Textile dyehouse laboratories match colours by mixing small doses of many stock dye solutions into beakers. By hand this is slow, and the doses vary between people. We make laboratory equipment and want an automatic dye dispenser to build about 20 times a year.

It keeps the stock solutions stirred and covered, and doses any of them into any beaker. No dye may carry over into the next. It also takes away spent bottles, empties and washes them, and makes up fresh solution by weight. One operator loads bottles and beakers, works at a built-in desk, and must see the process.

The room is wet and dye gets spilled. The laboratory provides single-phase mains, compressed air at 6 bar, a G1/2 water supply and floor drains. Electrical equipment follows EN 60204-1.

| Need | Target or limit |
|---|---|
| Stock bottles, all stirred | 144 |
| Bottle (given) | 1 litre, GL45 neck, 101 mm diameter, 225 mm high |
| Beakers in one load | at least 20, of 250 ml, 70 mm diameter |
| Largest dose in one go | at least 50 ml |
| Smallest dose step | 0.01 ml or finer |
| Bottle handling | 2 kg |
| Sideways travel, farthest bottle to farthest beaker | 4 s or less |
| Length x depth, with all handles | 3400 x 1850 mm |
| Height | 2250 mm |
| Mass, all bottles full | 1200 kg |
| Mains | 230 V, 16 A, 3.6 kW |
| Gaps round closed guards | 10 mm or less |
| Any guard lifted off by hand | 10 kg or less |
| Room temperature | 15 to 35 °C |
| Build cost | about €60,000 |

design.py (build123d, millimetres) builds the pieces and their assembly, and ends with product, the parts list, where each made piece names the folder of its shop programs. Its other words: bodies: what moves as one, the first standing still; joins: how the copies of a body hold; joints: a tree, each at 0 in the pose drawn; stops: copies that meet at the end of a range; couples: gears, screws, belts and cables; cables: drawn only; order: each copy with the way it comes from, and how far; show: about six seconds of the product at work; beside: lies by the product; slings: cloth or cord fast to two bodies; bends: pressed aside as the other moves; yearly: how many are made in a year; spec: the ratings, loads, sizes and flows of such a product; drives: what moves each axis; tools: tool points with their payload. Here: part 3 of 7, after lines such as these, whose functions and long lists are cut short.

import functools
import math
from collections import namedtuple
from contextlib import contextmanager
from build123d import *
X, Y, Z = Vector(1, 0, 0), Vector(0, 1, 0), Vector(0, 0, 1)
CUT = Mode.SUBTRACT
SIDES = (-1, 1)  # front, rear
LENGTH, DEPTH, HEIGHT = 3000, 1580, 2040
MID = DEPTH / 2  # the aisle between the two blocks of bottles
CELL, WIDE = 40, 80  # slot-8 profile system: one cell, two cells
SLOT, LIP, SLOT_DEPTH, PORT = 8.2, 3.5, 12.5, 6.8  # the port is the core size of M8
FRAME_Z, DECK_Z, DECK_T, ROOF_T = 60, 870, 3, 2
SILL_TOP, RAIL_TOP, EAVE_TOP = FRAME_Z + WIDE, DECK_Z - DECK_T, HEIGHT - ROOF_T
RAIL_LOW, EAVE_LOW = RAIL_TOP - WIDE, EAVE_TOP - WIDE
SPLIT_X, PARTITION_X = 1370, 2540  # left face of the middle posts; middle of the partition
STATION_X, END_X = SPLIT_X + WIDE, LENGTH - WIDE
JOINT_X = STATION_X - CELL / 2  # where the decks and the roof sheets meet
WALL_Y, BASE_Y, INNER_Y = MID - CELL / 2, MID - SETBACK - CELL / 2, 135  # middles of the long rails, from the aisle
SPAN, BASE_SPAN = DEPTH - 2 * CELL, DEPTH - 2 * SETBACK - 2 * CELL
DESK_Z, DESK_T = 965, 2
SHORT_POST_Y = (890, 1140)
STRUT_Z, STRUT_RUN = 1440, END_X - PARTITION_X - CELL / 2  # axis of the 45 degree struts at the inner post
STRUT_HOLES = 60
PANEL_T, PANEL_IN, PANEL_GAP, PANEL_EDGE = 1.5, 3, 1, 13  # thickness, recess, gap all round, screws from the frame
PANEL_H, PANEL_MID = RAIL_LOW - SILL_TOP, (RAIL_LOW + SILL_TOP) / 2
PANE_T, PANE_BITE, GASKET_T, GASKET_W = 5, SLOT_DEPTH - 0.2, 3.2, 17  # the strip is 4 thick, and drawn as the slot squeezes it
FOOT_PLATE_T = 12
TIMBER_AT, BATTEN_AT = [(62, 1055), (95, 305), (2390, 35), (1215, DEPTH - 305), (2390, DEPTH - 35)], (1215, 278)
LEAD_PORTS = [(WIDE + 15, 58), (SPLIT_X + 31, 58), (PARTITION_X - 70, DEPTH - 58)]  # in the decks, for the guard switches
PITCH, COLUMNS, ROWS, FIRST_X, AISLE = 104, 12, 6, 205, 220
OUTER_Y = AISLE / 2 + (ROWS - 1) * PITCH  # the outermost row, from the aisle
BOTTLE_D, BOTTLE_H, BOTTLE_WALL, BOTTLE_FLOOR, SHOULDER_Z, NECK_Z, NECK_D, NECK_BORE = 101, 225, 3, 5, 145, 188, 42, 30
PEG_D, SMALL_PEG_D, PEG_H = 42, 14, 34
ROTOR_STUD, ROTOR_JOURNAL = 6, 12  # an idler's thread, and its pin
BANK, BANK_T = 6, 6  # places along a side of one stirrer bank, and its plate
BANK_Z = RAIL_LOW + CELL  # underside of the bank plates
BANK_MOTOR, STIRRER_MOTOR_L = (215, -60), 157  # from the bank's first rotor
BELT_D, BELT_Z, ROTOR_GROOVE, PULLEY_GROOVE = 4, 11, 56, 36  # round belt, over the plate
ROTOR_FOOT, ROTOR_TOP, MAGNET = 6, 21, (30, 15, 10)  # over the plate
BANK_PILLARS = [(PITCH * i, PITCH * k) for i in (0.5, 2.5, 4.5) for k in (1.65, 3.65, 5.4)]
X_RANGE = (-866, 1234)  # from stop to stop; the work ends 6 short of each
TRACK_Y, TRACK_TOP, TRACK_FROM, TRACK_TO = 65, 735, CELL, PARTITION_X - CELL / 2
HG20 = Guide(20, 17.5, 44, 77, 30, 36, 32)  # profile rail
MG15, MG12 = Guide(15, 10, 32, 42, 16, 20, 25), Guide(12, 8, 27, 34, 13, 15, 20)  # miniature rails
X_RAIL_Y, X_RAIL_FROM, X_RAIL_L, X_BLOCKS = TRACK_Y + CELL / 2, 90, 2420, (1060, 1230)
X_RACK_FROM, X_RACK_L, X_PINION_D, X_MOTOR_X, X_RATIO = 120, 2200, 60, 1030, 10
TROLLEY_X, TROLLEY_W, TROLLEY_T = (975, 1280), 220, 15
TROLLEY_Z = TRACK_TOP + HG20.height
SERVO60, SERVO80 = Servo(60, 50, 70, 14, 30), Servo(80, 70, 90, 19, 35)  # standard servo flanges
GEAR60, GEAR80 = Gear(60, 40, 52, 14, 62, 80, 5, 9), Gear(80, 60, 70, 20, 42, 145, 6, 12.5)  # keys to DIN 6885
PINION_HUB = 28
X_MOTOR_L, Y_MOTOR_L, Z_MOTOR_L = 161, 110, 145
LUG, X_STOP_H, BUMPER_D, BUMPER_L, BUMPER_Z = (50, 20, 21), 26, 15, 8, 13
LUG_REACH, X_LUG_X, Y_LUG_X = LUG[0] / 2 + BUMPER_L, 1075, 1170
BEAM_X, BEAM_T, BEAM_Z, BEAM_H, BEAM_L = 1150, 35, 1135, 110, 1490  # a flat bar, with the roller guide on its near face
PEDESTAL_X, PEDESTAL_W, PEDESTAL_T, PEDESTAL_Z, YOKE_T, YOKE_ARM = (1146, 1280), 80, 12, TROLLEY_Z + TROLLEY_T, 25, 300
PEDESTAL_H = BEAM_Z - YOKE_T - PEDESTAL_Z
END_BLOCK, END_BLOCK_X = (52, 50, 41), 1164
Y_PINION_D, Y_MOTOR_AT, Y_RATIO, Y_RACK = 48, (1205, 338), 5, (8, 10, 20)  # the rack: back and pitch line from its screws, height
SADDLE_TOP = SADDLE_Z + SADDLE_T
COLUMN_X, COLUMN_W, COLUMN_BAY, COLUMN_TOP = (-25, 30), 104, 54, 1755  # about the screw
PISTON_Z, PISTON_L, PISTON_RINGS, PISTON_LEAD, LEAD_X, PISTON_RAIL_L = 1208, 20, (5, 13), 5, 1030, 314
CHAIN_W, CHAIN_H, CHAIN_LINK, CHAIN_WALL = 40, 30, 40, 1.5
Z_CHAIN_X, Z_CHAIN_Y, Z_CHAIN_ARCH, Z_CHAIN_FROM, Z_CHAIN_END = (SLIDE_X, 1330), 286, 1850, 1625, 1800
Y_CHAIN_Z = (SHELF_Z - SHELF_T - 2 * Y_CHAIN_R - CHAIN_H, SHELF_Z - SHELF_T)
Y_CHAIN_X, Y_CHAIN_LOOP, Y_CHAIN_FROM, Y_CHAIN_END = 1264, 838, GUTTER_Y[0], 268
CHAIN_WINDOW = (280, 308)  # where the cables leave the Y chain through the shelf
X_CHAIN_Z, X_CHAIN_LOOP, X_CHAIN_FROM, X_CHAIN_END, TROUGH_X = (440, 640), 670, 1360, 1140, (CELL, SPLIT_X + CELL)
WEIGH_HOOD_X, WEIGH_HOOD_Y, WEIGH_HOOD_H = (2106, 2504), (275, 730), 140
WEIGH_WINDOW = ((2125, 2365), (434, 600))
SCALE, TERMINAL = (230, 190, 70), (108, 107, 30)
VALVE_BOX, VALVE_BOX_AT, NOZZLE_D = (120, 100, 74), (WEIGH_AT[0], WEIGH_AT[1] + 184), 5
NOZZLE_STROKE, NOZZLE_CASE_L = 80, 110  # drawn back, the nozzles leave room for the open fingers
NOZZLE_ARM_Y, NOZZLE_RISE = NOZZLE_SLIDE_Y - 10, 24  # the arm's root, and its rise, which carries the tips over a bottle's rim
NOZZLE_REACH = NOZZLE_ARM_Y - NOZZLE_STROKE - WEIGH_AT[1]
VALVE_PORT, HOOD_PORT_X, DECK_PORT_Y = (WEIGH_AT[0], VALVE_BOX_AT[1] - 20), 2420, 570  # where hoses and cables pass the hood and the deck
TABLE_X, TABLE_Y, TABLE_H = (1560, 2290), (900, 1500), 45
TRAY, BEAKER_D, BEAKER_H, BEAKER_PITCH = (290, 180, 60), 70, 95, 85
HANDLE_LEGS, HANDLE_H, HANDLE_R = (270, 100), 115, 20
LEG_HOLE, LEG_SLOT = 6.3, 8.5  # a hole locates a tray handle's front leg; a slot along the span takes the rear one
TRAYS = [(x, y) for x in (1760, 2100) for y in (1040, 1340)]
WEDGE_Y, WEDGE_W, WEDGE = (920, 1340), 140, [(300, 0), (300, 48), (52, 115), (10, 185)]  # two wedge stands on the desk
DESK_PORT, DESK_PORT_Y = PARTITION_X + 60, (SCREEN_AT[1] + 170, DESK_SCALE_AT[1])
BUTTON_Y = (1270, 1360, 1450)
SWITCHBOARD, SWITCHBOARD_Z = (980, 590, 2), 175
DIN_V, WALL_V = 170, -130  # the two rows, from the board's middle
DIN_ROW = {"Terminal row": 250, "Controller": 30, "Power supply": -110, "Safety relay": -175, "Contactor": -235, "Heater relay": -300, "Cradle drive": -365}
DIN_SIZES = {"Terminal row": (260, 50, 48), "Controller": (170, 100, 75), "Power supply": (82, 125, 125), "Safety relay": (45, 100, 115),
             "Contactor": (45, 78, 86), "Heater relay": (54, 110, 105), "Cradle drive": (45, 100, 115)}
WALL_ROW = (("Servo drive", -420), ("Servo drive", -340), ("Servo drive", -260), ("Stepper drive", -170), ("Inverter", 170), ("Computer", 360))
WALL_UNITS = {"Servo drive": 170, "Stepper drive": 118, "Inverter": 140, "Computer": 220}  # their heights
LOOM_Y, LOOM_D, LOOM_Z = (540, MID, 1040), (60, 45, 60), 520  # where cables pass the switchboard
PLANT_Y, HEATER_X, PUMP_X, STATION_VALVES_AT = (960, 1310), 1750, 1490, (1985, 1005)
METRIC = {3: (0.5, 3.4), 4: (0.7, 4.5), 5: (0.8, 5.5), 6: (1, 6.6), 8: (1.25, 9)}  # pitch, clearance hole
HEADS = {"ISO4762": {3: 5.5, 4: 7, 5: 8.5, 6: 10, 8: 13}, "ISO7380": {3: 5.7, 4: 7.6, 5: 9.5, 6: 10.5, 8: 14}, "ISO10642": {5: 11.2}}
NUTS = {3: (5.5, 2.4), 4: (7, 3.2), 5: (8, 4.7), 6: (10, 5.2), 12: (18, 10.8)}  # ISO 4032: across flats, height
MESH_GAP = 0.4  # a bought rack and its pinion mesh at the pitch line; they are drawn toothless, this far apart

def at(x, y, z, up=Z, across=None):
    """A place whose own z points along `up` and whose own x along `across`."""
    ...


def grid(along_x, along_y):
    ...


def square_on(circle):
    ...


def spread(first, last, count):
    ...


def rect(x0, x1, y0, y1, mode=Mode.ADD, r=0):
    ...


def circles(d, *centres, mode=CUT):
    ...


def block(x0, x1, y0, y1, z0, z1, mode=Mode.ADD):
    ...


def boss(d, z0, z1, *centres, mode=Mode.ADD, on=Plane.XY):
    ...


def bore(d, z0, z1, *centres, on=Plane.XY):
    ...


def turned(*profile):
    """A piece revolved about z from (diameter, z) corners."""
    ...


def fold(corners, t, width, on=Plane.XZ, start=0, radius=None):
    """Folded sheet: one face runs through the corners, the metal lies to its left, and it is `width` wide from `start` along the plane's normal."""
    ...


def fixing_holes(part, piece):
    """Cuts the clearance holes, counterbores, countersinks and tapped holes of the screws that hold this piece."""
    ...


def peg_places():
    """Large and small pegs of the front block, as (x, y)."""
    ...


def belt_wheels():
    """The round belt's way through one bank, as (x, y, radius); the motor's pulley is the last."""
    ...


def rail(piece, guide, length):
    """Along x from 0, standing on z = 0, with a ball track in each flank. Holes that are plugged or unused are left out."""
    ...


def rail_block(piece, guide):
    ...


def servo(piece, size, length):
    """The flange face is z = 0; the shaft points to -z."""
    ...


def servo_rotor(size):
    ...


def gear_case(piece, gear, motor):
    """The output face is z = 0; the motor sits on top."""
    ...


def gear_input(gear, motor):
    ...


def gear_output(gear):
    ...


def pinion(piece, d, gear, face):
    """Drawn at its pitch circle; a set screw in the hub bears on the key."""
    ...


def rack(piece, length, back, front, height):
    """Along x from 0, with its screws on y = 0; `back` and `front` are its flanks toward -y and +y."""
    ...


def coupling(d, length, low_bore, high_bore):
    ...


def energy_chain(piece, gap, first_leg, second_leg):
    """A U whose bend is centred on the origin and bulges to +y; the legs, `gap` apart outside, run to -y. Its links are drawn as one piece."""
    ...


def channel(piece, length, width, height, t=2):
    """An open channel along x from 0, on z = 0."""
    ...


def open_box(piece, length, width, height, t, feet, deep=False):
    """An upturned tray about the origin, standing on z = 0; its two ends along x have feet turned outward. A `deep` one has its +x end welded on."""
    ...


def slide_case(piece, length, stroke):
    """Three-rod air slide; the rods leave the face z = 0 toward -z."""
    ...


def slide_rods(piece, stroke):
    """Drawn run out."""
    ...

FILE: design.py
# ======================================================================== Solution maker, beakers and desk

def hat(piece, span, height, length, t, feet=16):
    """A hat section along x, about the origin, standing on z = 0."""
    half = span / 2
    with BuildPart() as part:
        fold([(half + feet, t), (half, t), (half, height), (-half, height), (-half, t), (-half - feet, t)], t, length, Plane.YZ, -length / 2)
        fixing_holes(part, piece)
    return part.part


def make_scale_shelf():
    return hat("Scale shelf", SCALE[1] + 20, SCALE[2] + 9, SCALE[0], 2, 20)


def make_scale():
    with BuildPart() as part:
        with BuildSketch():
            RectangleRounded(*SCALE[:2], 12)
        extrude(amount=SCALE[2] - 4)
        boss(30, SCALE[2] - 4, SCALE[2] + 6)
        boss(BOTTLE_D + 9, SCALE[2] + 6, SCALE[2] + 10)
    return part.part


def make_weigh_hood():
    (x0, x1), (y0, y1) = WEIGH_HOOD_X, WEIGH_HOOD_Y
    with BuildPart() as part:
        add(open_box("Weigh hood", x1 - x0, y1 - y0, WEIGH_HOOD_H, 1.5, 14))
        with BuildSketch(Plane((-(x0 + x1) / 2, -(y0 + y1) / 2, WEIGH_HOOD_H))):
            rect(*WEIGH_WINDOW[0], *WEIGH_WINDOW[1], r=3)
            circles(40, VALVE_PORT, mode=Mode.ADD)
        extrude(amount=-2, mode=CUT)
    return part.part


def make_valve_box():
    with BuildPart() as part:
        add(open_box("Valve box", *VALVE_BOX, 1.5, 12))
        bore(22, VALVE_BOX[2] - 2, VALVE_BOX[2], (36, 0))  # hoses to the nozzles and their slide
    return part.part


def make_nozzle_slide_case():
    return slide_case("Nozzle slide case", NOZZLE_CASE_L, NOZZLE_STROKE)


def make_nozzle_slide_rods():
    return slide_rods("Nozzle slide rods", NOZZLE_STROKE)


def make_nozzle_arm():
    with BuildPart() as part:
        fold([(-NOZZLE_REACH - 8, NOZZLE_RISE), (0, NOZZLE_RISE), (0, 0)], 2, 32, Plane.YZ, -16)
        with Locations((0, -NOZZLE_REACH, NOZZLE_RISE + 1)):
            with PolarLocations(6.5, 3, 90):
                Cylinder(NOZZLE_D / 2 + 0.1, 2, mode=CUT)
        fixing_holes(part, "Nozzle arm")
    return part.part


def make_water_nozzle():
    return turned((1.5, -8), (3, -8), (NOZZLE_D, -4), (NOZZLE_D, 0), (8, 0), (8, 1.5), (3, 1.5), (3, 7), (1.5, 7))


def make_tray_table():
    (x0, x1), (y0, y1) = TABLE_X, TABLE_Y
    return hat("Tray table", y1 - y0, TABLE_H, x1 - x0, DECK_T, 20)


def tray_pegs():
    gap = SMALL_PEG_D / 2 + 0.5
    return [(x + dx, y + dy) for x, y in TRAYS for s in SIDES for dx, dy in ((s * (TRAY[0] / 2 + gap), 0), (s * 100, s * (TRAY[1] / 2 + 4 + gap)))]


def beaker_places():
    return [(i * BEAKER_PITCH, k * BEAKER_PITCH / 2) for i in (-1, 0, 1) for k in SIDES]


def make_tray_top():
    half, legs = TRAY[1] / 2, grid(*HANDLE_LEGS)
    with BuildPart() as part:
        fold([(half, 0), (half, TRAY[2]), (-half, TRAY[2]), (-half, 0)], 1.5, TRAY[0], Plane.YZ, -TRAY[0] / 2)
        bore(BEAKER_D + 2, TRAY[2] - 2, TRAY[2], *beaker_places())
        bore(LEG_HOLE, TRAY[2] - 2, TRAY[2], *[(x, y) for x, y in legs if y < 0])
        with BuildSketch(Plane.XY.offset(TRAY[2])):
            with Locations(*[(x, y) for x, y in legs if y > 0]):
                SlotOverall(LEG_SLOT, LEG_HOLE, rotation=90)
        extrude(amount=-2, mode=CUT)
    return part.part


def make_tray_floor():
    with BuildPart() as part:
        with BuildSketch():
            RectangleRounded(TRAY[0], TRAY[1] + 8, 3)
        extrude(amount=1.5)
    return part.part


def make_tray_handle():
    half = HANDLE_LEGS[1] / 2
    with BuildPart() as part:
        with BuildLine(Plane.XZ) as path:
            FilletPolyline((-half, 0), (-half, HANDLE_H), (half, HANDLE_H), (half, 0), radius=HANDLE_R)
        with BuildSketch():
            circles(6, (-half, 0), mode=Mode.ADD)
        sweep(path=path.line)
    return part.part


def make_beaker():
    inner = BEAKER_D - 4
    return turned((0, 0), (BEAKER_D, 0), (BEAKER_D, BEAKER_H - 6), (BEAKER_D + 7, BEAKER_H), (BEAKER_D + 2, BEAKER_H), (inner, BEAKER_H - 6), (inner, 2.5), (0, 2.5))


def make_desk():
    """Its origin is on its top, over the middle of the desk bar."""
    half, edge, drop = SPAN / 2 - 2, LENGTH - 2 - PARTITION_X, DESK_Z - RAIL_TOP
    with BuildPart() as part:
        fold([(edge, -drop), (edge, 0), (-18, 0)], DESK_T, 2 * half - 12, start=6 - half)
        fold([(half, 3 - drop), (half, 0), (-half, 0), (-half, 3 - drop)], DESK_T, edge - 32, Plane.YZ, 26)
        for y in SHORT_POST_Y:
            block(-20, 21, y - MID - 21, y - MID + 21, -DESK_T, 0, CUT)
        bore(22.5, edge - DESK_T, edge, *[(y - MID, -drop / 2) for y in BUTTON_Y], on=Plane.YZ)
        bore(40, -DESK_T, 0, *[(DESK_PORT - PARTITION_X, y - MID) for y in DESK_PORT_Y])  # cables
        fixing_holes(part, "Desk")
    return part.part


def make_desk_cheek():
    with BuildPart() as part:
        with BuildSketch():
            Polygon((0, 0), *WEDGE, (0, WEDGE[-1][1]), align=None)
        extrude(amount=2)
    return part.part


def make_desk_ramp():
    with BuildPart() as part:
        fold(WEDGE, 2, WEDGE_W - 4, Plane.XY, 2)
    return part.part


def make_push_button():
    return turned((0, -40), (20, -40), (20, -14), (22, -14), (22, 0), (29, 0), (29, 7), (24, 9), (0, 9))


def make_screen():
    """A 19 inch LCD on its foot; it faces +x."""
    with BuildPart() as part:
        with BuildSketch():
            RectangleRounded(170, 220, 40)
        extrude(amount=12)
        block(-30, -6, -35, 35, 12, 250)
        with Locations(Pos(0, 0, 255) * Rot(0, -8, 0)):
            block(-10, 28, -215, 215, -135, 135)
            block(25, 28, -200, 200, -118, 120, CUT)
    return part.part


def make_keyboard():
    with BuildPart() as part:
        with BuildSketch():
            RectangleRounded(140, 440, 6)
        extrude(amount=16)
        with BuildSketch(Plane.XY.offset(16)):
            with GridLocations(20, 84, 6, 5):
                Rectangle(17, 80)
        extrude(amount=5)
    return part.part


def make_mouse():
    with BuildPart() as part:
        with BuildSketch():
            SlotOverall(105, 60)
        extrude(amount=34)
        fillet(part.faces().sort_by(Axis.Z)[-1].edges(), 24)
    return part.part

# ======================================================================== Electrics and plant

def make_switchboard():
    width, height, t = SWITCHBOARD
    with BuildPart() as part:
        fold([(-height / 2, 20), (-height / 2, 0), (height / 2, 0), (height / 2, 20)], t, width, Plane.YZ, -width / 2)
        for y, d in zip(LOOM_Y, LOOM_D):  # cables to the machine
            bore(d, 0, t, (y - MID, LOOM_Z - SWITCHBOARD_Z - height / 2))
        fixing_holes(part, "Switchboard")
    return part.part


def make_din_rail():
    """EN 60715, 35 x 7.5."""
    with BuildPart() as part:
        block(-400, 400, -13.5, 13.5, 0, 7.5)
        block(-400, 400, -17.5, 17.5, 6.5, 7.5)
        block(-400, 400, -12.5, 12.5, 1, 7.5, CUT)
        fixing_holes(part, "DIN rail")
    return part.part


def din_module(width, height, depth):
    """Clips over a DIN rail that lies on z = 0; it has a step for terminals above and below."""
    with BuildPart() as part:
        block(-width / 2, width / 2, -height / 2, height / 2, 4, depth * 0.65)
        block(-width / 2, width / 2, -height * 0.3, height * 0.3, 4, depth)
        block(-width / 2, width / 2, -17.5, 17.5, 6.5, 7.5, CUT)
        block(-width / 2, width / 2, -15, 15, 4, 6.5, CUT)
    return part.part


def wall_unit(piece, width, height, depth):
    """A finned case with a fixing ear above and below."""
    with BuildPart() as part:
        block(-width / 2, width / 2, -height / 2 - 12, height / 2 + 12, 0, 3)
        block(-width / 2, width / 2, -height / 2, height / 2, 3, depth)
        for z in spread(12, depth * 0.6, 5):
            block(-width / 2, 10 - width / 2, -height / 2, height / 2, z, z + depth / 16, CUT)
        block(0, width / 2 - 4, -height * 0.4, height * 0.4, depth, depth + 10)  # plugs
        fixing_holes(part, piece)
    return part.part


def make_plant_shelf():
    return channel("Plant shelf", PARTITION_X + CELL / 2 - SPLIT_X, PLANT_Y[1] - PLANT_Y[0], 45, 3)


def make_water_heater():
    with BuildPart() as part:
        boss(320, 30, 500)
        chamfer(part.edges().filter_by(GeomType.CIRCLE), 25)
        block(-190, 190, -90, 90, 0, 4)
        block(-110, 110, -90, 90, 4, 40)
        boss(21, 500, 530, (-50, 0), (50, 0))  # G1/2
        fixing_holes(part, "Water heater")
    return part.part


def valve_bank(piece, count, pitch, height):
    half = count * pitch / 2
    with BuildPart() as part:
        block(-half - 14, half + 14, -20, 20, 0, 4)
        block(-half, half, -20, 20, 4, 34)
        boss(pitch - 6, 34, height, *[(x, 0) for x in spread(pitch / 2 - half, half - pitch / 2, count)])
        fixing_holes(part, piece)
    return part.part


# ======================================================================== Screws and nuts

def screw(size):
    """The face that bears on the work is z = 0."""
    standard, d, length = screw_sizes(size)
    head = HEADS.get(standard, {}).get(d)
    shank = [(0, -length), (d, -length)]
    crown = {"ISO4762": lambda: [(d, 0), (head, 0), (head, d)],
             "ISO7380": lambda: [(d, 0), (head, 0), (head, 0.15 * d), (0.6 * head, 0.55 * d)],
             "ISO10642": lambda: [(d, (d - head) / 2), (head, 0)],
             "ISO4026": lambda: [(d, 0)]}[standard]()
    top = crown[-1][1]
    with BuildPart() as part:
        add(turned(*shank, *crown, (0, top)))
        with BuildSketch(Plane.XY.offset(top)):
            RegularPolygon(d * (0.4 if standard == "ISO4762" else 0.27), 6, major_radius=False)
        extrude(amount=-0.35 * d, mode=CUT)
    return part.part


def make_peg_bolt():
    """ISO 4017 M5 x 16; the face that bears on the work is z = 0."""
    with BuildPart() as part:
        with BuildSketch():
            RegularPolygon(NUTS[5][0] / 2, 6, major_radius=False)
        extrude(amount=3.5)
        boss(5, -16, 0)
    return part.part


def screw_sizes(size):
    standard, thread = size.split(" M")
    return standard, *map(int, thread.split("x"))


def nut(d):
    return hexagon_nut(d, *NUTS[d])


def hexagon_nut(d, flats, height):
    with BuildPart() as part:
        with BuildSketch():
            RegularPolygon(flats / 2, 6, major_radius=False)
            circles(d, (0, 0))
        extrude(amount=height)
    return part.part


# ======================================================================== Bought parts by their sizes

def make_x_rail():
    return rail("X rail", HG20, X_RAIL_L)


def make_x_block():
    return rail_block("X block", HG20)


def make_z_rail():
    return rail("Z rail", MG15, COLUMN_TOP - SADDLE_TOP - 4)


def make_z_block():
    return rail_block("Z block", MG15)


def make_piston_rail():
    return rail("Piston rail", MG12, PISTON_RAIL_L)


def make_piston_block():
    return rail_block("Piston block", MG12)


def make_x_rack():
    return rack("X rack", X_RACK_L, 10, TRACK_Y - CELL / 2 - X_PINION_D / 2 - MESH_GAP, 20)


def make_x_pinion():
    return pinion("X pinion", X_PINION_D, GEAR80, 18)


def make_y_rack():
    return rack("Y rack", BEAM_L - 2 * END_BLOCK[1], Y_RACK[1] - MESH_GAP, Y_RACK[0], Y_RACK[2])


def make_y_pinion():
    return pinion("Y pinion", Y_PINION_D, GEAR60, 18)


def make_x_gear_case():
    return gear_case("X gear case", GEAR80, SERVO80)


def make_x_gear_input():
    return gear_input(GEAR80, SERVO80)


def make_x_gear_output():
    return gear_output(GEAR80)


def make_y_gear_case():
    return gear_case("Y gear case", GEAR60, SERVO60)


def make_y_gear_input():
    return gear_input(GEAR60, SERVO60)


def make_y_gear_output():
    return gear_output(GEAR60)


def make_x_motor():
    return servo("X motor", SERVO80, X_MOTOR_L)


def make_x_motor_rotor():
    return servo_rotor(SERVO80)


def make_y_motor():
    return servo("Y motor", SERVO60, Y_MOTOR_L)


def make_y_motor_rotor():
    return servo_rotor(SERVO60)


def make_z_motor():
    return servo("Z motor", SERVO60, Z_MOTOR_L)


def make_z_motor_rotor():
    return servo_rotor(SERVO60)


def make_z_coupling():
    return coupling(34, 40, 10, SERVO60.shaft)


def make_piston_coupling():
    return coupling(20, 25, 5, 6.35)


def make_x_chain():
    return energy_chain("X chain", X_CHAIN_Z[1] - X_CHAIN_Z[0], X_CHAIN_FROM - X_CHAIN_LOOP, X_CHAIN_END - 6 - X_CHAIN_LOOP)


def make_y_chain():
    gap, half = Y_CHAIN_Z[1] - Y_CHAIN_Z[0], CHAIN_W / 2 - CHAIN_WALL
    with BuildPart() as part:
        add(energy_chain("Y chain", gap, Y_CHAIN_LOOP - Y_CHAIN_END, Y_CHAIN_LOOP - Y_CHAIN_FROM))
        block(-gap / 2, CHAIN_WALL - gap / 2, CHAIN_WINDOW[0] - Y_CHAIN_LOOP, CHAIN_WINDOW[1] + 8 - Y_CHAIN_LOOP, -half, half, CUT)
    return part.part


def make_z_chain():
    return energy_chain("Z chain", Z_CHAIN_X[1] - Z_CHAIN_X[0], Z_CHAIN_ARCH - Z_CHAIN_END, Z_CHAIN_ARCH - Z_CHAIN_FROM)


def make_terminal_row():
    return din_module(*DIN_SIZES["Terminal row"])


def make_controller():
    return din_module(*DIN_SIZES["Controller"])


def make_power_supply():
    return din_module(*DIN_SIZES["Power supply"])


def make_safety_relay():
    return din_module(*DIN_SIZES["Safety relay"])


def make_contactor():
    return din_module(*DIN_SIZES["Contactor"])


def make_heater_relay():
    return din_module(*DIN_SIZES["Heater relay"])


def make_cradle_drive():
    return din_module(*DIN_SIZES["Cradle drive"])


def make_servo_drive():
    return wall_unit("Servo drive", 60, WALL_UNITS["Servo drive"], 160)


def make_stepper_drive():
    return wall_unit("Stepper drive", 34, WALL_UNITS["Stepper drive"], 76)


def make_inverter():
    return wall_unit("Inverter", 108, WALL_UNITS["Inverter"], 140)


def make_computer():
    return wall_unit("Computer", 200, WALL_UNITS["Computer"], 80)


def make_water_valves():
    return valve_bank("Water valves", 7, 34, 90)


def make_air_unit():
    return valve_bank("Air unit", 3, 50, 190)


def make_dosing_valves():
    return valve_bank("Dosing valves", 3, 26, 56)


def make_drain_pump():
    with BuildPart() as part:
        block(-45, 45, -25, 25, 0, 4)
        block(-22, 22, -25, 25, 4, 50)
        boss(36, -85, -25, (0, 27), on=Plane.XZ)
        boss(6, 25, 37, (-11, 30), (11, 30), on=Plane.XZ)  # in and out
        fixing_holes(part, "Drain pump")
    return part.part


def make_scale_terminal():
    with BuildPart() as part:
        with BuildSketch():
            RectangleRounded(*TERMINAL[:2], 6)
        extrude(amount=TERMINAL[2])
        fixing_holes(part, "Scale terminal")
    return part.part


def make_button_nut():
    return turned((22, -6), (30, -6), (30, 0), (22, 0))  # M22 x 1


# ======================================================================== Putting it together
# Each call below sets copies in their places, on a body, and is a step of the order of assembly.
# Every screw on the arm, the stirrers, the cradles and the locks goes in with medium thread locker.

COPIES, PLACE, BODY, HOLES, JOINS, ORDER, SLOTTED, EARTHS = {}, {}, {}, {}, [], [], {}, {}
bench, link = [ORDER], ["frame"]


def piece_of(name):
    return name.rpartition("-")[0]


def copy(piece, place, body=None):
    COPIES.setdefault(piece, []).append(place)
    name = f"{piece}-{len(COPIES[piece])}"
    PLACE[name], BODY[name] = place, body or link[-1]
    return name


def put(names, way, travel=0):
    """One step; `way` is where the copies come from, or a list of moves from their place outward."""
    step = {"path": [tuple(move) for move in way]} if isinstance(way, list) else {"from": tuple(way), "travel": travel}
    bench[-1].append({"put": list(names), **step})


def fit(piece, place, way=Z, travel=60, body=None, **joins):
    """Sets one copy, or a list of them; a keyword such as press="Deck-1" joins it to that copy."""
    names = [copy(piece, p, body) for p in (place if isinstance(place, list) else [place])]
    put(names, way, travel)
    JOINS.extend([name, other, kind] for kind, other in joins.items() for name in names)
    return names if isinstance(place, list) else names[0]


def fit_unit(parts, place, way, travel):
    """The fixed and moving parts of one bought unit, as {piece: body}, go in together."""
    names = [copy(piece, place, body) for piece, body in parts.items()]
    put(names, way, travel)
    return names


@contextmanager
def aside(name, way, travel=0):
    """What is fitted inside is built on a bench, then goes in as one."""
    bench.append([])
    yield
    ORDER.append({"group": name, "steps": bench.pop()})
    put(["@" + name], way, travel)


@contextmanager
def on(body):
    link.append(body)
    yield
    link.pop()


def member(piece, start, along, face, way, travel=100):
    """A profile from `start`, with its -y face toward `face`. Its nuts and blocks are slid in before it goes up."""
    name = copy(piece, at(*start, along, along.cross(face)))
    SLOTTED[name] = [{"put": [name]}]
    ORDER.append({"group": name, "steps": SLOTTED[name]})
    put(["@" + name], way, travel)
    return name


def slide_in(piece, host, point, out, face=None):
    """Slides a nut or a panel block along a slot of the host, to `point` on its face."""
    along = Plane(PLACE[host]).z_dir
    name, steps = copy(piece, at(*point, out, face.cross(out) if face else along), BODY[host]), SLOTTED[host]
    if len(steps) == 1:
        steps.append({"put": [], "from": tuple(-along), "travel": 0})
    steps[1]["put"].append(name)
    steps[1]["travel"] = max(steps[1]["travel"], round((Vector(point) - PLACE[host].position).dot(along)) + 20)
    return name


def note_hole(name, kind, d, point, way, depth):
    back = PLACE[name].inverse()
    start = (back * Pos(point)).position
    way = (back * Pos(point + way)).position - start
    HOLES.setdefault(piece_of(name), {})[(kind, d, *[round(v, 2) + 0 for v in (*start, *way)])] = (kind, d, start, way, depth)


def screws(size, points, out, grip, through, into, sunk=0, screw_from=None, nut_from=None, wide=None, clear=2):
    """Screws whose heads face `out`. They clamp `grip` of the copies in `through` onto the points.
    `into` is the tapped copy (or a list, one to a point), ("slot", profile) for slot nuts, or "nut"; `sunk` is the depth of a counterbore.
    `screw_from` and `nut_from` lead on, from `clear` over the hole, to open room where the place is cramped; `wide` is a larger hole in the first copy."""
    (standard, d, length), through = screw_sizes(size), through if isinstance(through, list) else [through]
    points, names, nuts = [Vector(p) for p in points], [], []
    for k, point in enumerate(points):
        seat = point + out * grip
        names.append(copy(size, at(*seat, out), BODY[through[0]]))
        for name in through:
            note_hole(name, "clear", wide if wide and name == through[0] else METRIC[d][1], seat, -out, grip)
        if standard == "ISO10642":
            note_hole(through[0], "sink", HEADS[standard][d], seat, -out, 0)
        if sunk:
            note_hole(through[0], "counterbore", math.ceil(HEADS[standard][d] + 0.8), seat, out, sunk)
        if into == "nut":
            nuts.append(copy(f"Nut M{d}", at(*point, -out), BODY[through[0]]))
        elif isinstance(into, tuple):
            slide_in(f"Slot nut M{d}", into[1], point, out)
        else:
            note_hole(into[k] if isinstance(into, list) else into, "tap", d, point, -out, length - grip)
    put(names, [out * (length + sunk + clear), *filter(None, [screw_from])])
    if nuts:
        put(nuts, [-out * length, *filter(None, [nut_from])])


def set_screw(size, tip, out, into, flat=0):
    _, d, length = screw_sizes(size)
    note_hole(into, "tap", d, tip + out * (length + 3), -out, length)
    put([copy(size, at(*(tip + out * (length - flat)), out), BODY[into])], out, length + 5)


def stud_in(piece, d, length, point, out, into, through=None, grip=0):
    """Screws a bought part in by its own stud; it may clamp `grip` of another copy."""
    note_hole(into, "tap", d, point, -out, length - grip)
    if through:
        note_hole(through, "clear", METRIC[d][1], point + out * grip, -out, grip)
    return fit(piece, at(*(point + out * grip), out), out, length + 4, BODY[into])


def earth_stud(sheet, point, out, t, way):
    """A flush stud pressed through a sheet `t` thick; on the bare face at `point` its nut holds a ring terminal that points along `way`."""
    point = Vector(point)
    note_hole(sheet, "clear", 5, point, -out, t)
    fit("Earth stud", at(*(point - out * t), out), -out, 15, press=sheet)
    EARTHS[sheet] = fit("Ring terminal", at(*point, out, way), out, 15)
    fit("Nut M5", at(*(point + out), out), out, 15)


def grommets(d, t, points, out):
    """Pushed into holes of d in a sheet `t` thick, from the face at the points."""
    fit(f"Grommet {d} x {t}", [at(*(Vector(point) - out * t), out) for point in points], out, 10)


def lead_ports(deck, places):
    for x, y in places:
        note_hole(deck, "clear", 12, Vector(x, y, DECK_Z), -Z, DECK_T)
    grommets(12, DECK_T, [(x, y, DECK_Z) for x, y in places], Z)


def screw_pegs(piece, places, z, sheet):
    pegs = fit(piece, [at(x, y, z) for x, y in places], Z, 10)
    screws("ISO4017 M5x16", [(x, y, z) for x, y in places], -Z, DECK_T, sheet, pegs)


def stop_lug(place, host):
    """A lug that hangs under a carriage, with a rubber bumper on each end."""
    lug = fit("Stop lug", place, -Z, 30)
    screws("ISO4762 M5x25", spots(place, (-7, 0, 0), (7, 0, 0)), -Z, LUG[2] - 5.5, lug, host, 5.5)
    return [stud_in("Bumper", 4, 6, *spots(place, (s * LUG[0] / 2, 0, BUMPER_Z)), Plane(place).x_dir * s, lug) for s in SIDES]


def spots(place, *points):
    """Points given on a place, in the machine's frame."""
    return [(place * Pos(*p)).position for p in points]


def bolt_end(rail, end, post, thick, ports=(-CELL / 2, CELL / 2), rows=(0,)):
    """M8 screws through a post, `thick` across, into the cores of a rail."""
    out = Plane(PLACE[rail]).z_dir * (1 if end else -1)
    screws(f"ISO4762 M8x{thick + 10}", spots(PLACE[rail], *[(u, v, end) for u in ports for v in rows]), out, thick - SLOT_DEPTH, post, rail, SLOT_DEPTH)


def bracket(corner, u, first, v, second, room=None):
    """A corner bracket with one leg along u on the first profile and one along v on the second."""
    corner, room = Vector(corner), room or (u + v) * 60
    name = fit("Corner bracket", at(*corner, u.cross(v), u), [(u + v) * 5, room])
    screws("ISO7380 M6x14", [corner + u * 20], v, 5, name, ("slot", first), screw_from=room)
    screws("ISO7380 M6x14", [corner + v * 20], u, 5, name, ("slot", second), screw_from=room)


def strap_joint(spot, out, way, first, second):
    """A strut plate across two flush profiles: one screw at `spot` in the first, one further along `way` in the second."""
    spot = Vector(spot)
    plate = fit("Strut plate", at(*(spot + way * STRUT_HOLES / 2), out, way), out, 20)
    screws("ISO7380 M6x14", [spot], out, 4, plate, ("slot", first))
    screws("ISO7380 M6x14", [spot + way * STRUT_HOLES], out, 4, plate, ("slot", second))


def panel_at(foot, out, over=False):
    """The place of a panel whose lower edge is centred on `foot`, in the frame's face; one turned `over` mirrors its twin."""
    up = -out if over else out
    return at(*(Vector(foot) - out * (PANEL_IN + PANEL_T * (not over))), up, Z.cross(up))


def screw_panel(name, out, edges):
    """Blocks and screws along a panel's edges: (profile, way into the opening, points on its middle line)."""
    for host, way, points in edges:
        for point in points:
            holder = slide_in("Panel block", host, point, way, out)
            screws("ISO7380 M4x10", [Vector(point) + way * PANEL_EDGE + out * (CELL / 2 - PANEL_IN - PANEL_T)], out, PANEL_T, name, holder)


def bearing(name, place, way, travel, inner, outer):
    """Both rings go in together; `inner` and `outer` are their bodies."""
    return fit_unit({f"{name} inner ring": inner, f"{name} outer ring": outer}, place, way, travel)


def pressed(*pairs):
    JOINS.extend([a, b, "press"] for a, b in pairs)


H = CELL / 2
JAWS = ("front jaw", "rear jaw")
SILL_Z, RAIL_Z, EAVE_Z, BEARER_Z, TRACK_Z = FRAME_Z + CELL, RAIL_LOW + CELL, EAVE_LOW + CELL, BANK_Z - CELL, TRACK_TOP - CELL
wall = {s: {} for s in SIDES}  # the members of the front and the rear wall


def build_station_wall(s):
    w, y, out = wall[s], MID + s * WALL_Y, Y * s
    span = END_X - STATION_X
    w["middle"] = member("Long post", (SPLIT_X + CELL, y, FRAME_Z), Z, out, out)
    for name, z in (("sill", SILL_Z), ("rail", RAIL_Z)):
        w[name] = member("Station rail", (STATION_X, y, z), X, out, out)
        bolt_end(w[name], 0, w["middle"], WIDE)
    w["inner"] = member("Inner post", (PARTITION_X, y, RAIL_TOP), Z, out, out)
    bolt_end(w["inner"], 0, w["rail"], WIDE, (0,))
    w["end"] = member("Long post", (END_X + CELL, y, FRAME_Z), Z, out, X)
    for name in ("sill", "rail"):
        bolt_end(w[name], span, w["end"], WIDE)
    slope, foot = (X + Z).normalized(), Vector(PARTITION_X + H, y, STRUT_Z)
    w["strut"] = member("Front strut" if s < 0 else "Rear strut", foot, slope, out, out)
    for post, x, way in ((w["inner"], -H, slope), (w["end"], STRUT_RUN + H, -slope)):
        strap_joint(foot + Vector(x, -s * H, x), -out, way, post, w["strut"])
    with aside(f"side pane {s}", Z, 600):
        glass = fit("Side pane", at(foot.X, y - s * GASKET_T / 2 + PANE_T / 2, STRUT_Z, -Y))
        fit("Side gasket", at(foot.X, y + s * PANE_T / 2 + GASKET_T / 2, STRUT_Z, -Y), out, glue=glass)
    w["eave"] = member("Station rail", (STATION_X, y, EAVE_Z), X, out, Z)
    bolt_end(w["eave"], 0, w["middle"], WIDE)
    bolt_end(w["eave"], span, w["end"], WIDE)
    bolt_end(w["inner"], EAVE_LOW - RAIL_TOP, w["eave"], WIDE, (0,))


def cross_member(piece, x, z, face, way, length=SPAN):
    return member(piece, (x, MID - length / 2, z), Y, face, way)


def tie(rail, x, z, host, along, length=SPAN):
    """Brackets at both ends of a cross member, from its face at (x, z) `along` the members named `host`."""
    for s in SIDES:
        bracket((x, MID + s * length / 2, z), along, wall[s][host], -Y * s, rail)


# ---- Station frame
with aside("front wall", -Y, 100):
    build_station_wall(-1)
middle_sill = cross_member("Cross rail", SPLIT_X + H, SILL_Z, X, Y)
partition_sill = cross_member("Cross rail", PARTITION_X, SILL_Z, X, Y)
partition_rail = cross_member("Cross rail", PARTITION_X, RAIL_Z, X, Y)
end_sill, end_rail, end_eave = [cross_member("End rail", LENGTH - H, z, X, Y) for z in (SILL_Z, RAIL_Z, EAVE_Z)]
with aside("rear wall", Y, 100):
    build_station_wall(1)
for dz in (-H, H):
    tie(middle_sill, SPLIT_X + CELL, SILL_Z + dz, "middle", X)
    tie(end_eave, LENGTH - CELL, EAVE_Z + dz, "end", -X)
tie(partition_sill, PARTITION_X - H, SILL_Z + H, "sill", -X)
tie(partition_rail, PARTITION_X - H, RAIL_Z - H, "rail", -X)
tie(end_sill, LENGTH - CELL, SILL_Z + H, "end", -X)
tie(end_rail, LENGTH - CELL, RAIL_Z - H, "end", -X)
for s in SIDES:
    w = wall[s]
    w["partition"] = member("Partition post", (PARTITION_X, MID + s * TRACK_Y, SILL_TOP), Z, X, X)
    bolt_end(w["partition"], 0, partition_sill, WIDE)
    bolt_end(w["partition"], PANEL_H, partition_rail, WIDE)
    w["track post"] = member("Track post", (SPLIT_X + H, MID + s * TRACK_Y, SILL_TOP), Z, X, Z)
    bolt_end(w["track post"], 0, middle_sill, WIDE)
    w["bearer post"] = member("Bearer post", (SPLIT_X + H, MID + s * INNER_Y, SILL_TOP), Z, X, Z)
    bolt_end(w["bearer post"], 0, middle_sill, WIDE, (0,))
    w["deck bearer"] = member("Deck bearer", (JOINT_X, MID + s * (WALL_Y - H), RAIL_Z), -Y * s, X, Z)
    bracket((JOINT_X, MID + s * (WALL_Y - H), RAIL_LOW), -Z, w["middle"], -Y * s, w["deck bearer"])
    w["station bearer"] = member("Station bearer", (STATION_X, MID + s * INNER_Y, RAIL_TOP - H), X, Y, Z)
    bolt_end(w["station bearer"], 0, w["deck bearer"], CELL, (0,))
    bolt_end(w["station bearer"], TRACK_TO - STATION_X, partition_rail, CELL, (0,))
    w["track"] = member("Track beam", (TRACK_FROM, MID + s * TRACK_Y, TRACK_Z), X, Y, -X, 2600)
    bolt_end(w["track"], TRACK_TO - TRACK_FROM, w["partition"], CELL, rows=(-H, H))
    bracket((SPLIT_X, MID + s * X_RAIL_Y, TRACK_TOP - WIDE), -Z, w["track post"], -X, w["track"])

# ---- Bottle bay frame
for s in SIDES:
    w, y, out = wall[s], MID + s * BASE_Y, Y * s
    w["inner bearer"] = member("Inner bearer", (CELL, MID + s * INNER_Y, BEARER_Z), X, out, -X)
    w["outer bearer"] = member("Outer bearer", (WIDE, y, BEARER_Z), X, out, -X)
    for name in ("inner bearer", "outer bearer"):
        start = PLACE[w[name]].position
        screws("ISO4762 M8x50", [(SPLIT_X + CELL, start.Y, BEARER_Z + H)], X, CELL - SLOT_DEPTH, w["deck bearer"], w[name], SLOT_DEPTH)
    bracket((SPLIT_X, MID + s * INNER_Y, BANK_Z - WIDE), -Z, w["bearer post"], -X, w["inner bearer"])
    w["bay sill"] = member("Bay rail", (WIDE, y, SILL_Z), X, out, -X)
    bolt_end(w["bay sill"], SPLIT_X - WIDE, middle_sill, CELL)
    w["base"] = member("Base post", (CELL, y, FRAME_Z), Z, out, -X)
    bolt_end(w["bay sill"], 0, w["base"], WIDE)
    screws("ISO4762 M8x90", [(WIDE, y, BEARER_Z - H)], -X, WIDE - SLOT_DEPTH, w["base"], w["outer bearer"], SLOT_DEPTH)
base_sill = cross_member("Base rail", H, SILL_Z, X, -X, BASE_SPAN)
track_rest = cross_member("Base rail", CELL + H, TRACK_TOP - WIDE - CELL, X, -X, BASE_SPAN)
trough_rest = cross_member("Base rail", CELL + H, X_CHAIN_Z[0] - 2 - CELL, X, -X, BASE_SPAN)
for dz in (-H, H):
    tie(base_sill, CELL, SILL_Z + dz, "base", X, BASE_SPAN)
tie(base_sill, H, SILL_TOP, "base", Z, BASE_SPAN)
tie(track_rest, CELL + H, TRACK_TOP - 2 * WIDE, "base", -Z, BASE_SPAN)
tie(trough_rest, CELL + H, X_CHAIN_Z[0] - 2 - WIDE, "base", -Z, BASE_SPAN)
left_rail = cross_member("Bay end rail", H, RAIL_Z, X, -X)
tie(left_rail, H, RAIL_LOW, "base", -Z, BASE_SPAN)
for s in SIDES:
    w, y, out = wall[s], MID + s * WALL_Y, Y * s
    bracket((WIDE, MID + s * X_RAIL_Y, TRACK_TOP - WIDE), -Z, track_rest, X, w["track"])
    bracket((CELL, MID + s * (INNER_Y + H), BEARER_Z + H), out, left_rail, X, w["inner bearer"])
    w["bay rail"] = member("Bay rail", (WIDE, y, RAIL_Z), X, out, out)
    bracket((SPLIT_X, y, RAIL_LOW), -Z, w["middle"], -X, w["bay rail"])
    w["corner"] = member("Corner post", (CELL, y, RAIL_LOW), Z, out, out)
    bolt_end(w["bay rail"], 0, w["corner"], WIDE)
    w["bay eave"] = member("Bay rail", (WIDE, y, EAVE_Z), X, out, out)
    bolt_end(w["bay eave"], 0, w["corner"], WIDE)
tie(left_rail, CELL, RAIL_Z - H, "corner", X)
with aside("end pane", Z, 1250):
    glass = fit("End pane", at(H + (GASKET_T - PANE_T) / 2, MID, RAIL_TOP, X))
    fit("End gasket", at(H - (GASKET_T + PANE_T) / 2, MID, RAIL_TOP, X), -X, glue=glass)
left_eave = cross_member("End rail", H, EAVE_Z, -X, Z)
for dz in (-H, H):
    tie(left_eave, CELL, EAVE_Z + dz, "corner", X)
for s in SIDES:
    for x, y, host, way in ((H, 170, base_sill, X), (SPLIT_X + H, 250, middle_sill, X), (PARTITION_X, 540, partition_sill, -X), (LENGTH - H, 540, end_sill, -X)):
        place = at(x, MID + s * y, FRAME_Z - FOOT_PLATE_T, across=way)
        plate = fit("Foot plate", place, -Z, 30)
        screws("ISO4762 M6x20", spots(place, *[(0, v, FOOT_PLATE_T) for v in (-25, 25)]), -Z, FOOT_PLATE_T, plate, ("slot", host))
        fit("Levelling foot", place * Pos(52, 0, FOOT_PLATE_T - FRAME_Z), -Z, 100)
        fit("Nut M12", place * Pos(52, 0, FOOT_PLATE_T), [Z * 40, way * 120])
timbers = [fit(piece, at(x, y, 0), -X if x < WIDE else Y * SIDES[y > MID], 200) for piece, places in (("Timber block", TIMBER_AT), ("Timber batten", [BATTEN_AT])) for x, y in places]

# ---- X track
x_blocks = []
for s in SIDES:
    y, track = MID + s * X_RAIL_Y, ("slot", wall[s]["track"])
    x_rail = fit("X rail", at(X_RAIL_FROM, y, TRACK_TOP), Z, 25)
    screws("ISO4762 M5x20", [(x, y, TRACK_TOP) for x in range(X_RAIL_FROM + 10, X_RAIL_FROM + X_RAIL_L, 120)], Z, 9, x_rail, track, 8.5)
    x_blocks += [fit("X block", at(x, y, TRACK_TOP), [X * (X_RAIL_FROM - x - 42), Z * 20], body="bridge") for x in X_BLOCKS[::-1]]
x_rack = fit("X rack", at(X_RACK_FROM, MID - TRACK_Y + H, TRACK_TOP), Z, 25)
screws("ISO4762 M5x25", [(x, MID - TRACK_Y + H, TRACK_TOP) for x in range(X_RACK_FROM + 100, X_RACK_FROM + X_RACK_L, 200)], Z, 14, x_rack, ("slot", wall[-1]["track"]), 6)
x_stops, x_switches = [], []
for s, end in zip(SIDES, X_RANGE):
    place = at(X_LUG_X + end + s * (LUG_REACH + LUG[0] / 2), MID + TRACK_Y - H, TRACK_TOP)
    x_stops.append(fit("X stop", place, Z, 30))
    screws("ISO4762 M6x25", spots(place, (-14, 0, 0), (14, 0, 0)), Z, 16, x_stops[-1], ("slot", wall[1]["track"]), X_STOP_H - 16)
    place = at(X_LUG_X + end - s * 45, MID + TRACK_Y - H, TRACK_TOP, across=X * s)  # the lug covers it for the last 46, where the bridge may only creep
    x_switches.append(fit("Proximity switch", place, Z, 20))
    screws("ISO4762 M4x12", [place.position], Z, 3.5, x_switches[-1], ("slot", wall[1]["track"]), 4.5)
    note_hole(wall[1]["track"], "clear", 8, place.position - X * s * 35, -Z, WIDE)  # for its lead
trough = fit("Chain trough", at(TROUGH_X[0], MID, X_CHAIN_Z[0] - 2), -X, 1500)
screws("ISO7380 M5x12", [(CELL + H, MID + s * 10, X_CHAIN_Z[0] - 2) for s in SIDES], Z, 2, trough, ("slot", trough_rest))
spot = Vector(SPLIT_X + H, MID - TRACK_Y + CELL, X_CHAIN_Z[0] - 2)
ledge = fit("Corner bracket", at(*spot, X, Y) * Rot(0, 0, -90), -Z, 30)
screws("ISO7380 M6x14", [spot - Z * 20], Y, 5, ledge, ("slot", wall[-1]["track post"]), screw_from=Y * 15 - Z * 30)
screws("ISO7380 M6x14", [spot + Y * 20 - Z * 5], Z, 7, [trough, ledge], "nut", screw_from=X * 100, nut_from=Y * 25 - Z * 25)


def geared_servo(axis, gear, motor, place, stem, sunk, thick, pinion_z, posts=()):
    """Planetary gear on a plate `thick` deep, its pinion underneath and the servo on top. At the corners in `posts`, a post for the hood stands for the screw."""
    case, sun, shaft = fit_unit({f"{axis} gear case": None, f"{axis} gear input": f"{axis} rotor", f"{axis} gear output": f"{axis} pinion"}, place, Z, 80)
    d = 6 if gear.d > 60 else 5
    screws(f"ISO4762 M{d}x{20 if d == 6 else 12}", spots(place, *[(x, y, 0) for x, y in square_on(gear.circle)]), -Z, thick - sunk, stem, case, sunk)
    wheel = fit(f"{axis} pinion", place * Pos(0, 0, pinion_z), -Z, 50, f"{axis} pinion")
    set_screw("ISO4026 M5x6", *spots(PLACE[wheel], (0, gear.key_top, PINION_HUB - 5)), Plane(place).y_dir, wheel)
    top = place * Pos(0, 0, gear.length)
    stator, rotor = fit_unit({f"{axis} motor": None, f"{axis} motor rotor": f"{axis} rotor"}, top, Z, 60)
    corners = spots(top, *[(x, y, 0) for x, y in square_on(motor.circle)])
    screws(f"ISO4762 M{d}x20", [p for k, p in enumerate(corners) if k not in posts], Z, 8, stator, case)
    JOINS.append([rotor, sun, "clamp"])  # the gear's input hub is a slit collar
    return [stud_in("Hood post", d, 16, corners[k], Z, case, stator, 8) for k in posts]


# ---- Trolley and pedestal
with on("bridge"):
    with aside("trolley", Z, 200):
        trolley = fit("Trolley", at(X_MOTOR_X, MID, TROLLEY_Z))
        hood_posts = geared_servo("X", GEAR80, SERVO80, at(X_MOTOR_X, MID, PEDESTAL_Z, across=-Y), trolley, 3, TROLLEY_T, TRACK_TOP + 4 - PEDESTAL_Z, (0, 3))
        x_bumpers = stop_lug(at(X_LUG_X, MID + TRACK_Y - H, TROLLEY_Z, -Z), trolley)
        hanger = fit("Chain hanger", at(X_CHAIN_END, MID, X_CHAIN_Z[1]), -Z)
        screws("ISO4762 M5x12", [(X_CHAIN_END - 26, MID + s * 10, TROLLEY_Z) for s in SIDES], -Z, 3, hanger, trolley)
        middle, flank = sum(PEDESTAL_X) / 2, PEDESTAL_W / 2 - PEDESTAL_T
        uprights = [(x, MID + s * (flank + PEDESTAL_T / 2)) for s in SIDES for x in spread(PEDESTAL_X[0] + 24, PEDESTAL_X[1] - 24, 3)]
        pedestal_sides = [fit("Pedestal side", at(middle, MID + s * flank, PEDESTAL_Z, Y * s, -X * s)) for s in SIDES]
        for k, cheek in enumerate(pedestal_sides):
            screws("ISO4762 M6x20", [(*p, PEDESTAL_Z) for p in uprights[3 * k:3 * k + 3]], -Z, 8.5, trolley, cheek, 6.5)
        for x in (PEDESTAL_X[0], PEDESTAL_X[1] - PEDESTAL_T):
            web = fit("Pedestal web", at(x, MID, PEDESTAL_Z, X), Z, 340)
            for s, cheek in zip(SIDES, pedestal_sides):
                points = [(x + PEDESTAL_T / 2, MID + s * flank, PEDESTAL_Z + z) for z in spread(40, PEDESTAL_H - 40, 3)]
                screws("ISO4762 M5x16", points, Y * s, 6.5, cheek, web, 5.5)
    for name in x_blocks:
        screws("ISO4762 M5x20", spots(PLACE[name], *[(x, y, HG20.height) for x, y in grid(HG20.holes_l, HG20.holes_w)]), Z, TROLLEY_T, trolley, name)


def lay_chain(piece, place, ends):
    """An energy chain is bent into its place; two screws, their round heads toward the cables, hold each end link at (point, out, thickness, bracket)."""
    name = copy(piece, place, BODY[ends[0][3]])
    bench[-1].append({"put": [name], "in_place": "threaded"})
    axes = Plane(place)
    for point, out, t, holder in ends:
        points = [Vector(point) + out * t + axes.z_dir * s * 10 for s in SIDES]
        screws("ISO7380 M4x10", points, -out, t + CHAIN_WALL, [holder, name], "nut", screw_from=-out * 30, nut_from=out * 25)
    return name


x_chain = lay_chain("X chain", at(X_CHAIN_LOOP, MID, sum(X_CHAIN_Z) / 2, -Y, Z),
                    [((X_CHAIN_FROM - 20, MID, X_CHAIN_Z[0]), -Z, 2, trough), ((X_CHAIN_END - 26, MID, X_CHAIN_Z[1]), Z, 3, hanger)])

# ---- Stirrer banks
BANKS = [(s, at(FIRST_X + PITCH * (BANK * i + (BANK - 1) * (s > 0)), MID + s * OUTER_Y, BANK_Z + BANK_T, across=-X * s)) for s in SIDES for i in range(COLUMNS // BANK)]
STIRRERS = []  # for each bank: motor, shaft, pulley, belt and its rotors

for number, (s, bank) in enumerate(BANKS, 1):
    rotors = []
    with aside(f"bank {number}", Z, 400):
        plate = fit("Bank plate", bank * Pos(0, 0, -BANK_T))
        for point in spots(bank, *[(*p, 0) for p in BANK_PILLARS]):
            stud_in("Deck pillar", 5, BANK_T, point, Z, plate)
        for point in spots(bank, *[(x, y, 0) for x, y, _ in belt_wheels()[:-1]]):
            body = f"stirrer {len(COPIES.get('Rotor', [])) + 1}"
            note_hole(plate, "tap", ROTOR_STUD, point, -Z, BANK_T)
            rotors.append(fit_unit({"Rotor stud": None, "Rotor": body}, Pos(point), Z, BANK_T + 4)[1])
        magnets = [copy("Rotor magnet", PLACE[rotor] * Pos(0, 0, ROTOR_TOP), BODY[rotor]) for rotor in rotors]
        put(magnets, Z, 20)
        JOINS += [[magnet, rotor, "glue"] for magnet, rotor in zip(magnets, rotors)]
        flange, body = bank * Pos(*BANK_MOTOR, -BANK_T) * Rot(0, 0, 180 * (s > 0)), f"stirrer drive {number}"
        motor, shaft, _ = fit_unit({"Stirrer motor": None, "Stirrer motor shaft": body, "Fan cowl": None}, flange, -Z, 40)
        screws("ISO7380 M5x14", spots(flange, *[(x, y, 0) for x, y in square_on(65)]), Z, BANK_T, plate, motor)
        with aside(f"pulley {number}", Z, 30):
            pulley = fit("Motor pulley", flange * Pos(0, 0, BANK_T), body=body)
            set_screw("ISO4026 M4x16", *spots(PLACE[pulley], (4.5, 0, 4)), X, pulley)
        belt = copy("Stirrer belt", bank * Pos(0, 0, BELT_Z))
        bench[-1].append({"put": [belt], "in_place": "wound"})
    for name, y in (("outer bearer", OUTER_Y - BASE_Y), ("inner bearer", OUTER_Y - INNER_Y)):
        screws("ISO7380 M6x14", spots(bank, (PITCH / 2, y, -BANK_T), (PITCH * (BANK - 1.5), y, -BANK_T)), Z, BANK_T, plate, ("slot", wall[s][name]))
    STIRRERS.append((motor, shaft, pulley, belt, rotors))

# ---- Plant and switchboard
plant_y = sum(PLANT_Y) / 2
with aside("plant", [Z * 20, X * 1700]):
    shelf = fit("Plant shelf", at(SPLIT_X, plant_y, SILL_TOP))
    for piece, x, y, reach in (("Water heater", HEATER_X, 0, 178), ("Water valves", 2200, -70, 127), ("Air unit", 2200, 70, 82), ("Drain pump", PUMP_X, 0, 35)):
        unit = fit(piece, at(x, plant_y + y, SILL_TOP + 3))
        screws("ISO7380 M6x14", [(x + s * reach, plant_y + y, SILL_TOP) for s in SIDES], Z, 7, [unit, shelf], "nut")
    unit = fit("Station valves", at(*STATION_VALVES_AT, SILL_TOP + 3))
    screws("ISO7380 M4x12", spots(PLACE[unit], (-15, 0, 0), (15, 0, 0)), -Z, 3, shelf, unit)
    earth_stud(shelf, (2470, plant_y - 30, SILL_TOP + 3), Z, 3, -Y)
    plant_shelf = shelf
for x, host, room in ((SPLIT_X + H, middle_sill, -X * 700), (PARTITION_X, partition_sill, None)):
    screws("ISO7380 M6x12", [(x, plant_y + s * 140, SILL_TOP) for s in SIDES], Z, 3, shelf, ("slot", host), screw_from=room)
board_at = at(PARTITION_X + H, MID, SWITCHBOARD_Z + SWITCHBOARD[1] / 2, X)
with aside("switchboard", X, 600):
    switchboard = fit("Switchboard", board_at)
    mount = board_at * Pos(0, 0, SWITCHBOARD[2])
    for y, d in zip(LOOM_Y, LOOM_D):
        grommets(d, SWITCHBOARD[2], [(PARTITION_X + H + SWITCHBOARD[2], y, LOOM_Z)], X)
    earth_stud(switchboard, *spots(mount, (440, DIN_V - 90, 0)), X, SWITCHBOARD[2], -Z)
    din = fit("DIN rail", mount * Pos(0, DIN_V), X)
    screws("ISO7380 M4x8", spots(board_at, *[(u, DIN_V, 0) for u in (-380, -130, 130, 380)]), X, 1 + SWITCHBOARD[2], [din, switchboard], "nut")
    for piece, u in DIN_ROW.items():
        fit(piece, mount * Pos(u, DIN_V), -Y, 900, clamp=din)
    for piece, u in WALL_ROW:
        height, unit = WALL_UNITS[piece], fit(piece, mount * Pos(u, WALL_V), X)
        screws("ISO7380 M4x10", spots(board_at, *[(u, WALL_V + s * (height / 2 + 6), 0) for s in SIDES]), X, 3 + SWITCHBOARD[2], [unit, switchboard], "nut")
for s in SIDES:
    screws("ISO7380 M6x12", spots(board_at, *[(s * X_RAIL_Y, v, 0) for v in (-275, 0, 275)]), X, SWITCHBOARD[2], switchboard, ("slot", wall[s]["partition"]))
EARTHS[partition_rail] = fit("Ring terminal", at(PARTITION_X + H, 1100, RAIL_Z - H, X), X, 15)
screws("ISO7380 M5x10", [PLACE[EARTHS[partition_rail]].position], X, 1, EARTHS[partition_rail], ("slot", partition_rail))

# ---- Decks
FLIP = {-1: at(0, 0, RAIL_TOP), 1: at(0, DEPTH, DECK_Z, -Z)}  # the rear decks are the front ones turned over
for s in SIDES:
    with aside(f"bay deck {s}", [Z * 400, Y * -s * 80]):
        deck = wall[s]["deck"] = fit("Bay deck", FLIP[s])
        for piece, places in zip(("Peg", "Small peg"), peg_places()):
            screw_pegs(piece, [(x, MID + s * (MID - y)) for x, y in places], DECK_Z, deck)
        lead_ports(deck, [(x, MID + s * (MID - y)) for x, y in LEAD_PORTS[:2]])
    screws("ISO7380 M5x12", [(x, MID + s * WALL_Y, RAIL_TOP) for x in spread(WIDE + 40, SPLIT_X - 40, 3)], Z, DECK_T, deck, ("slot", wall[s]["bay rail"]))
tubs = []
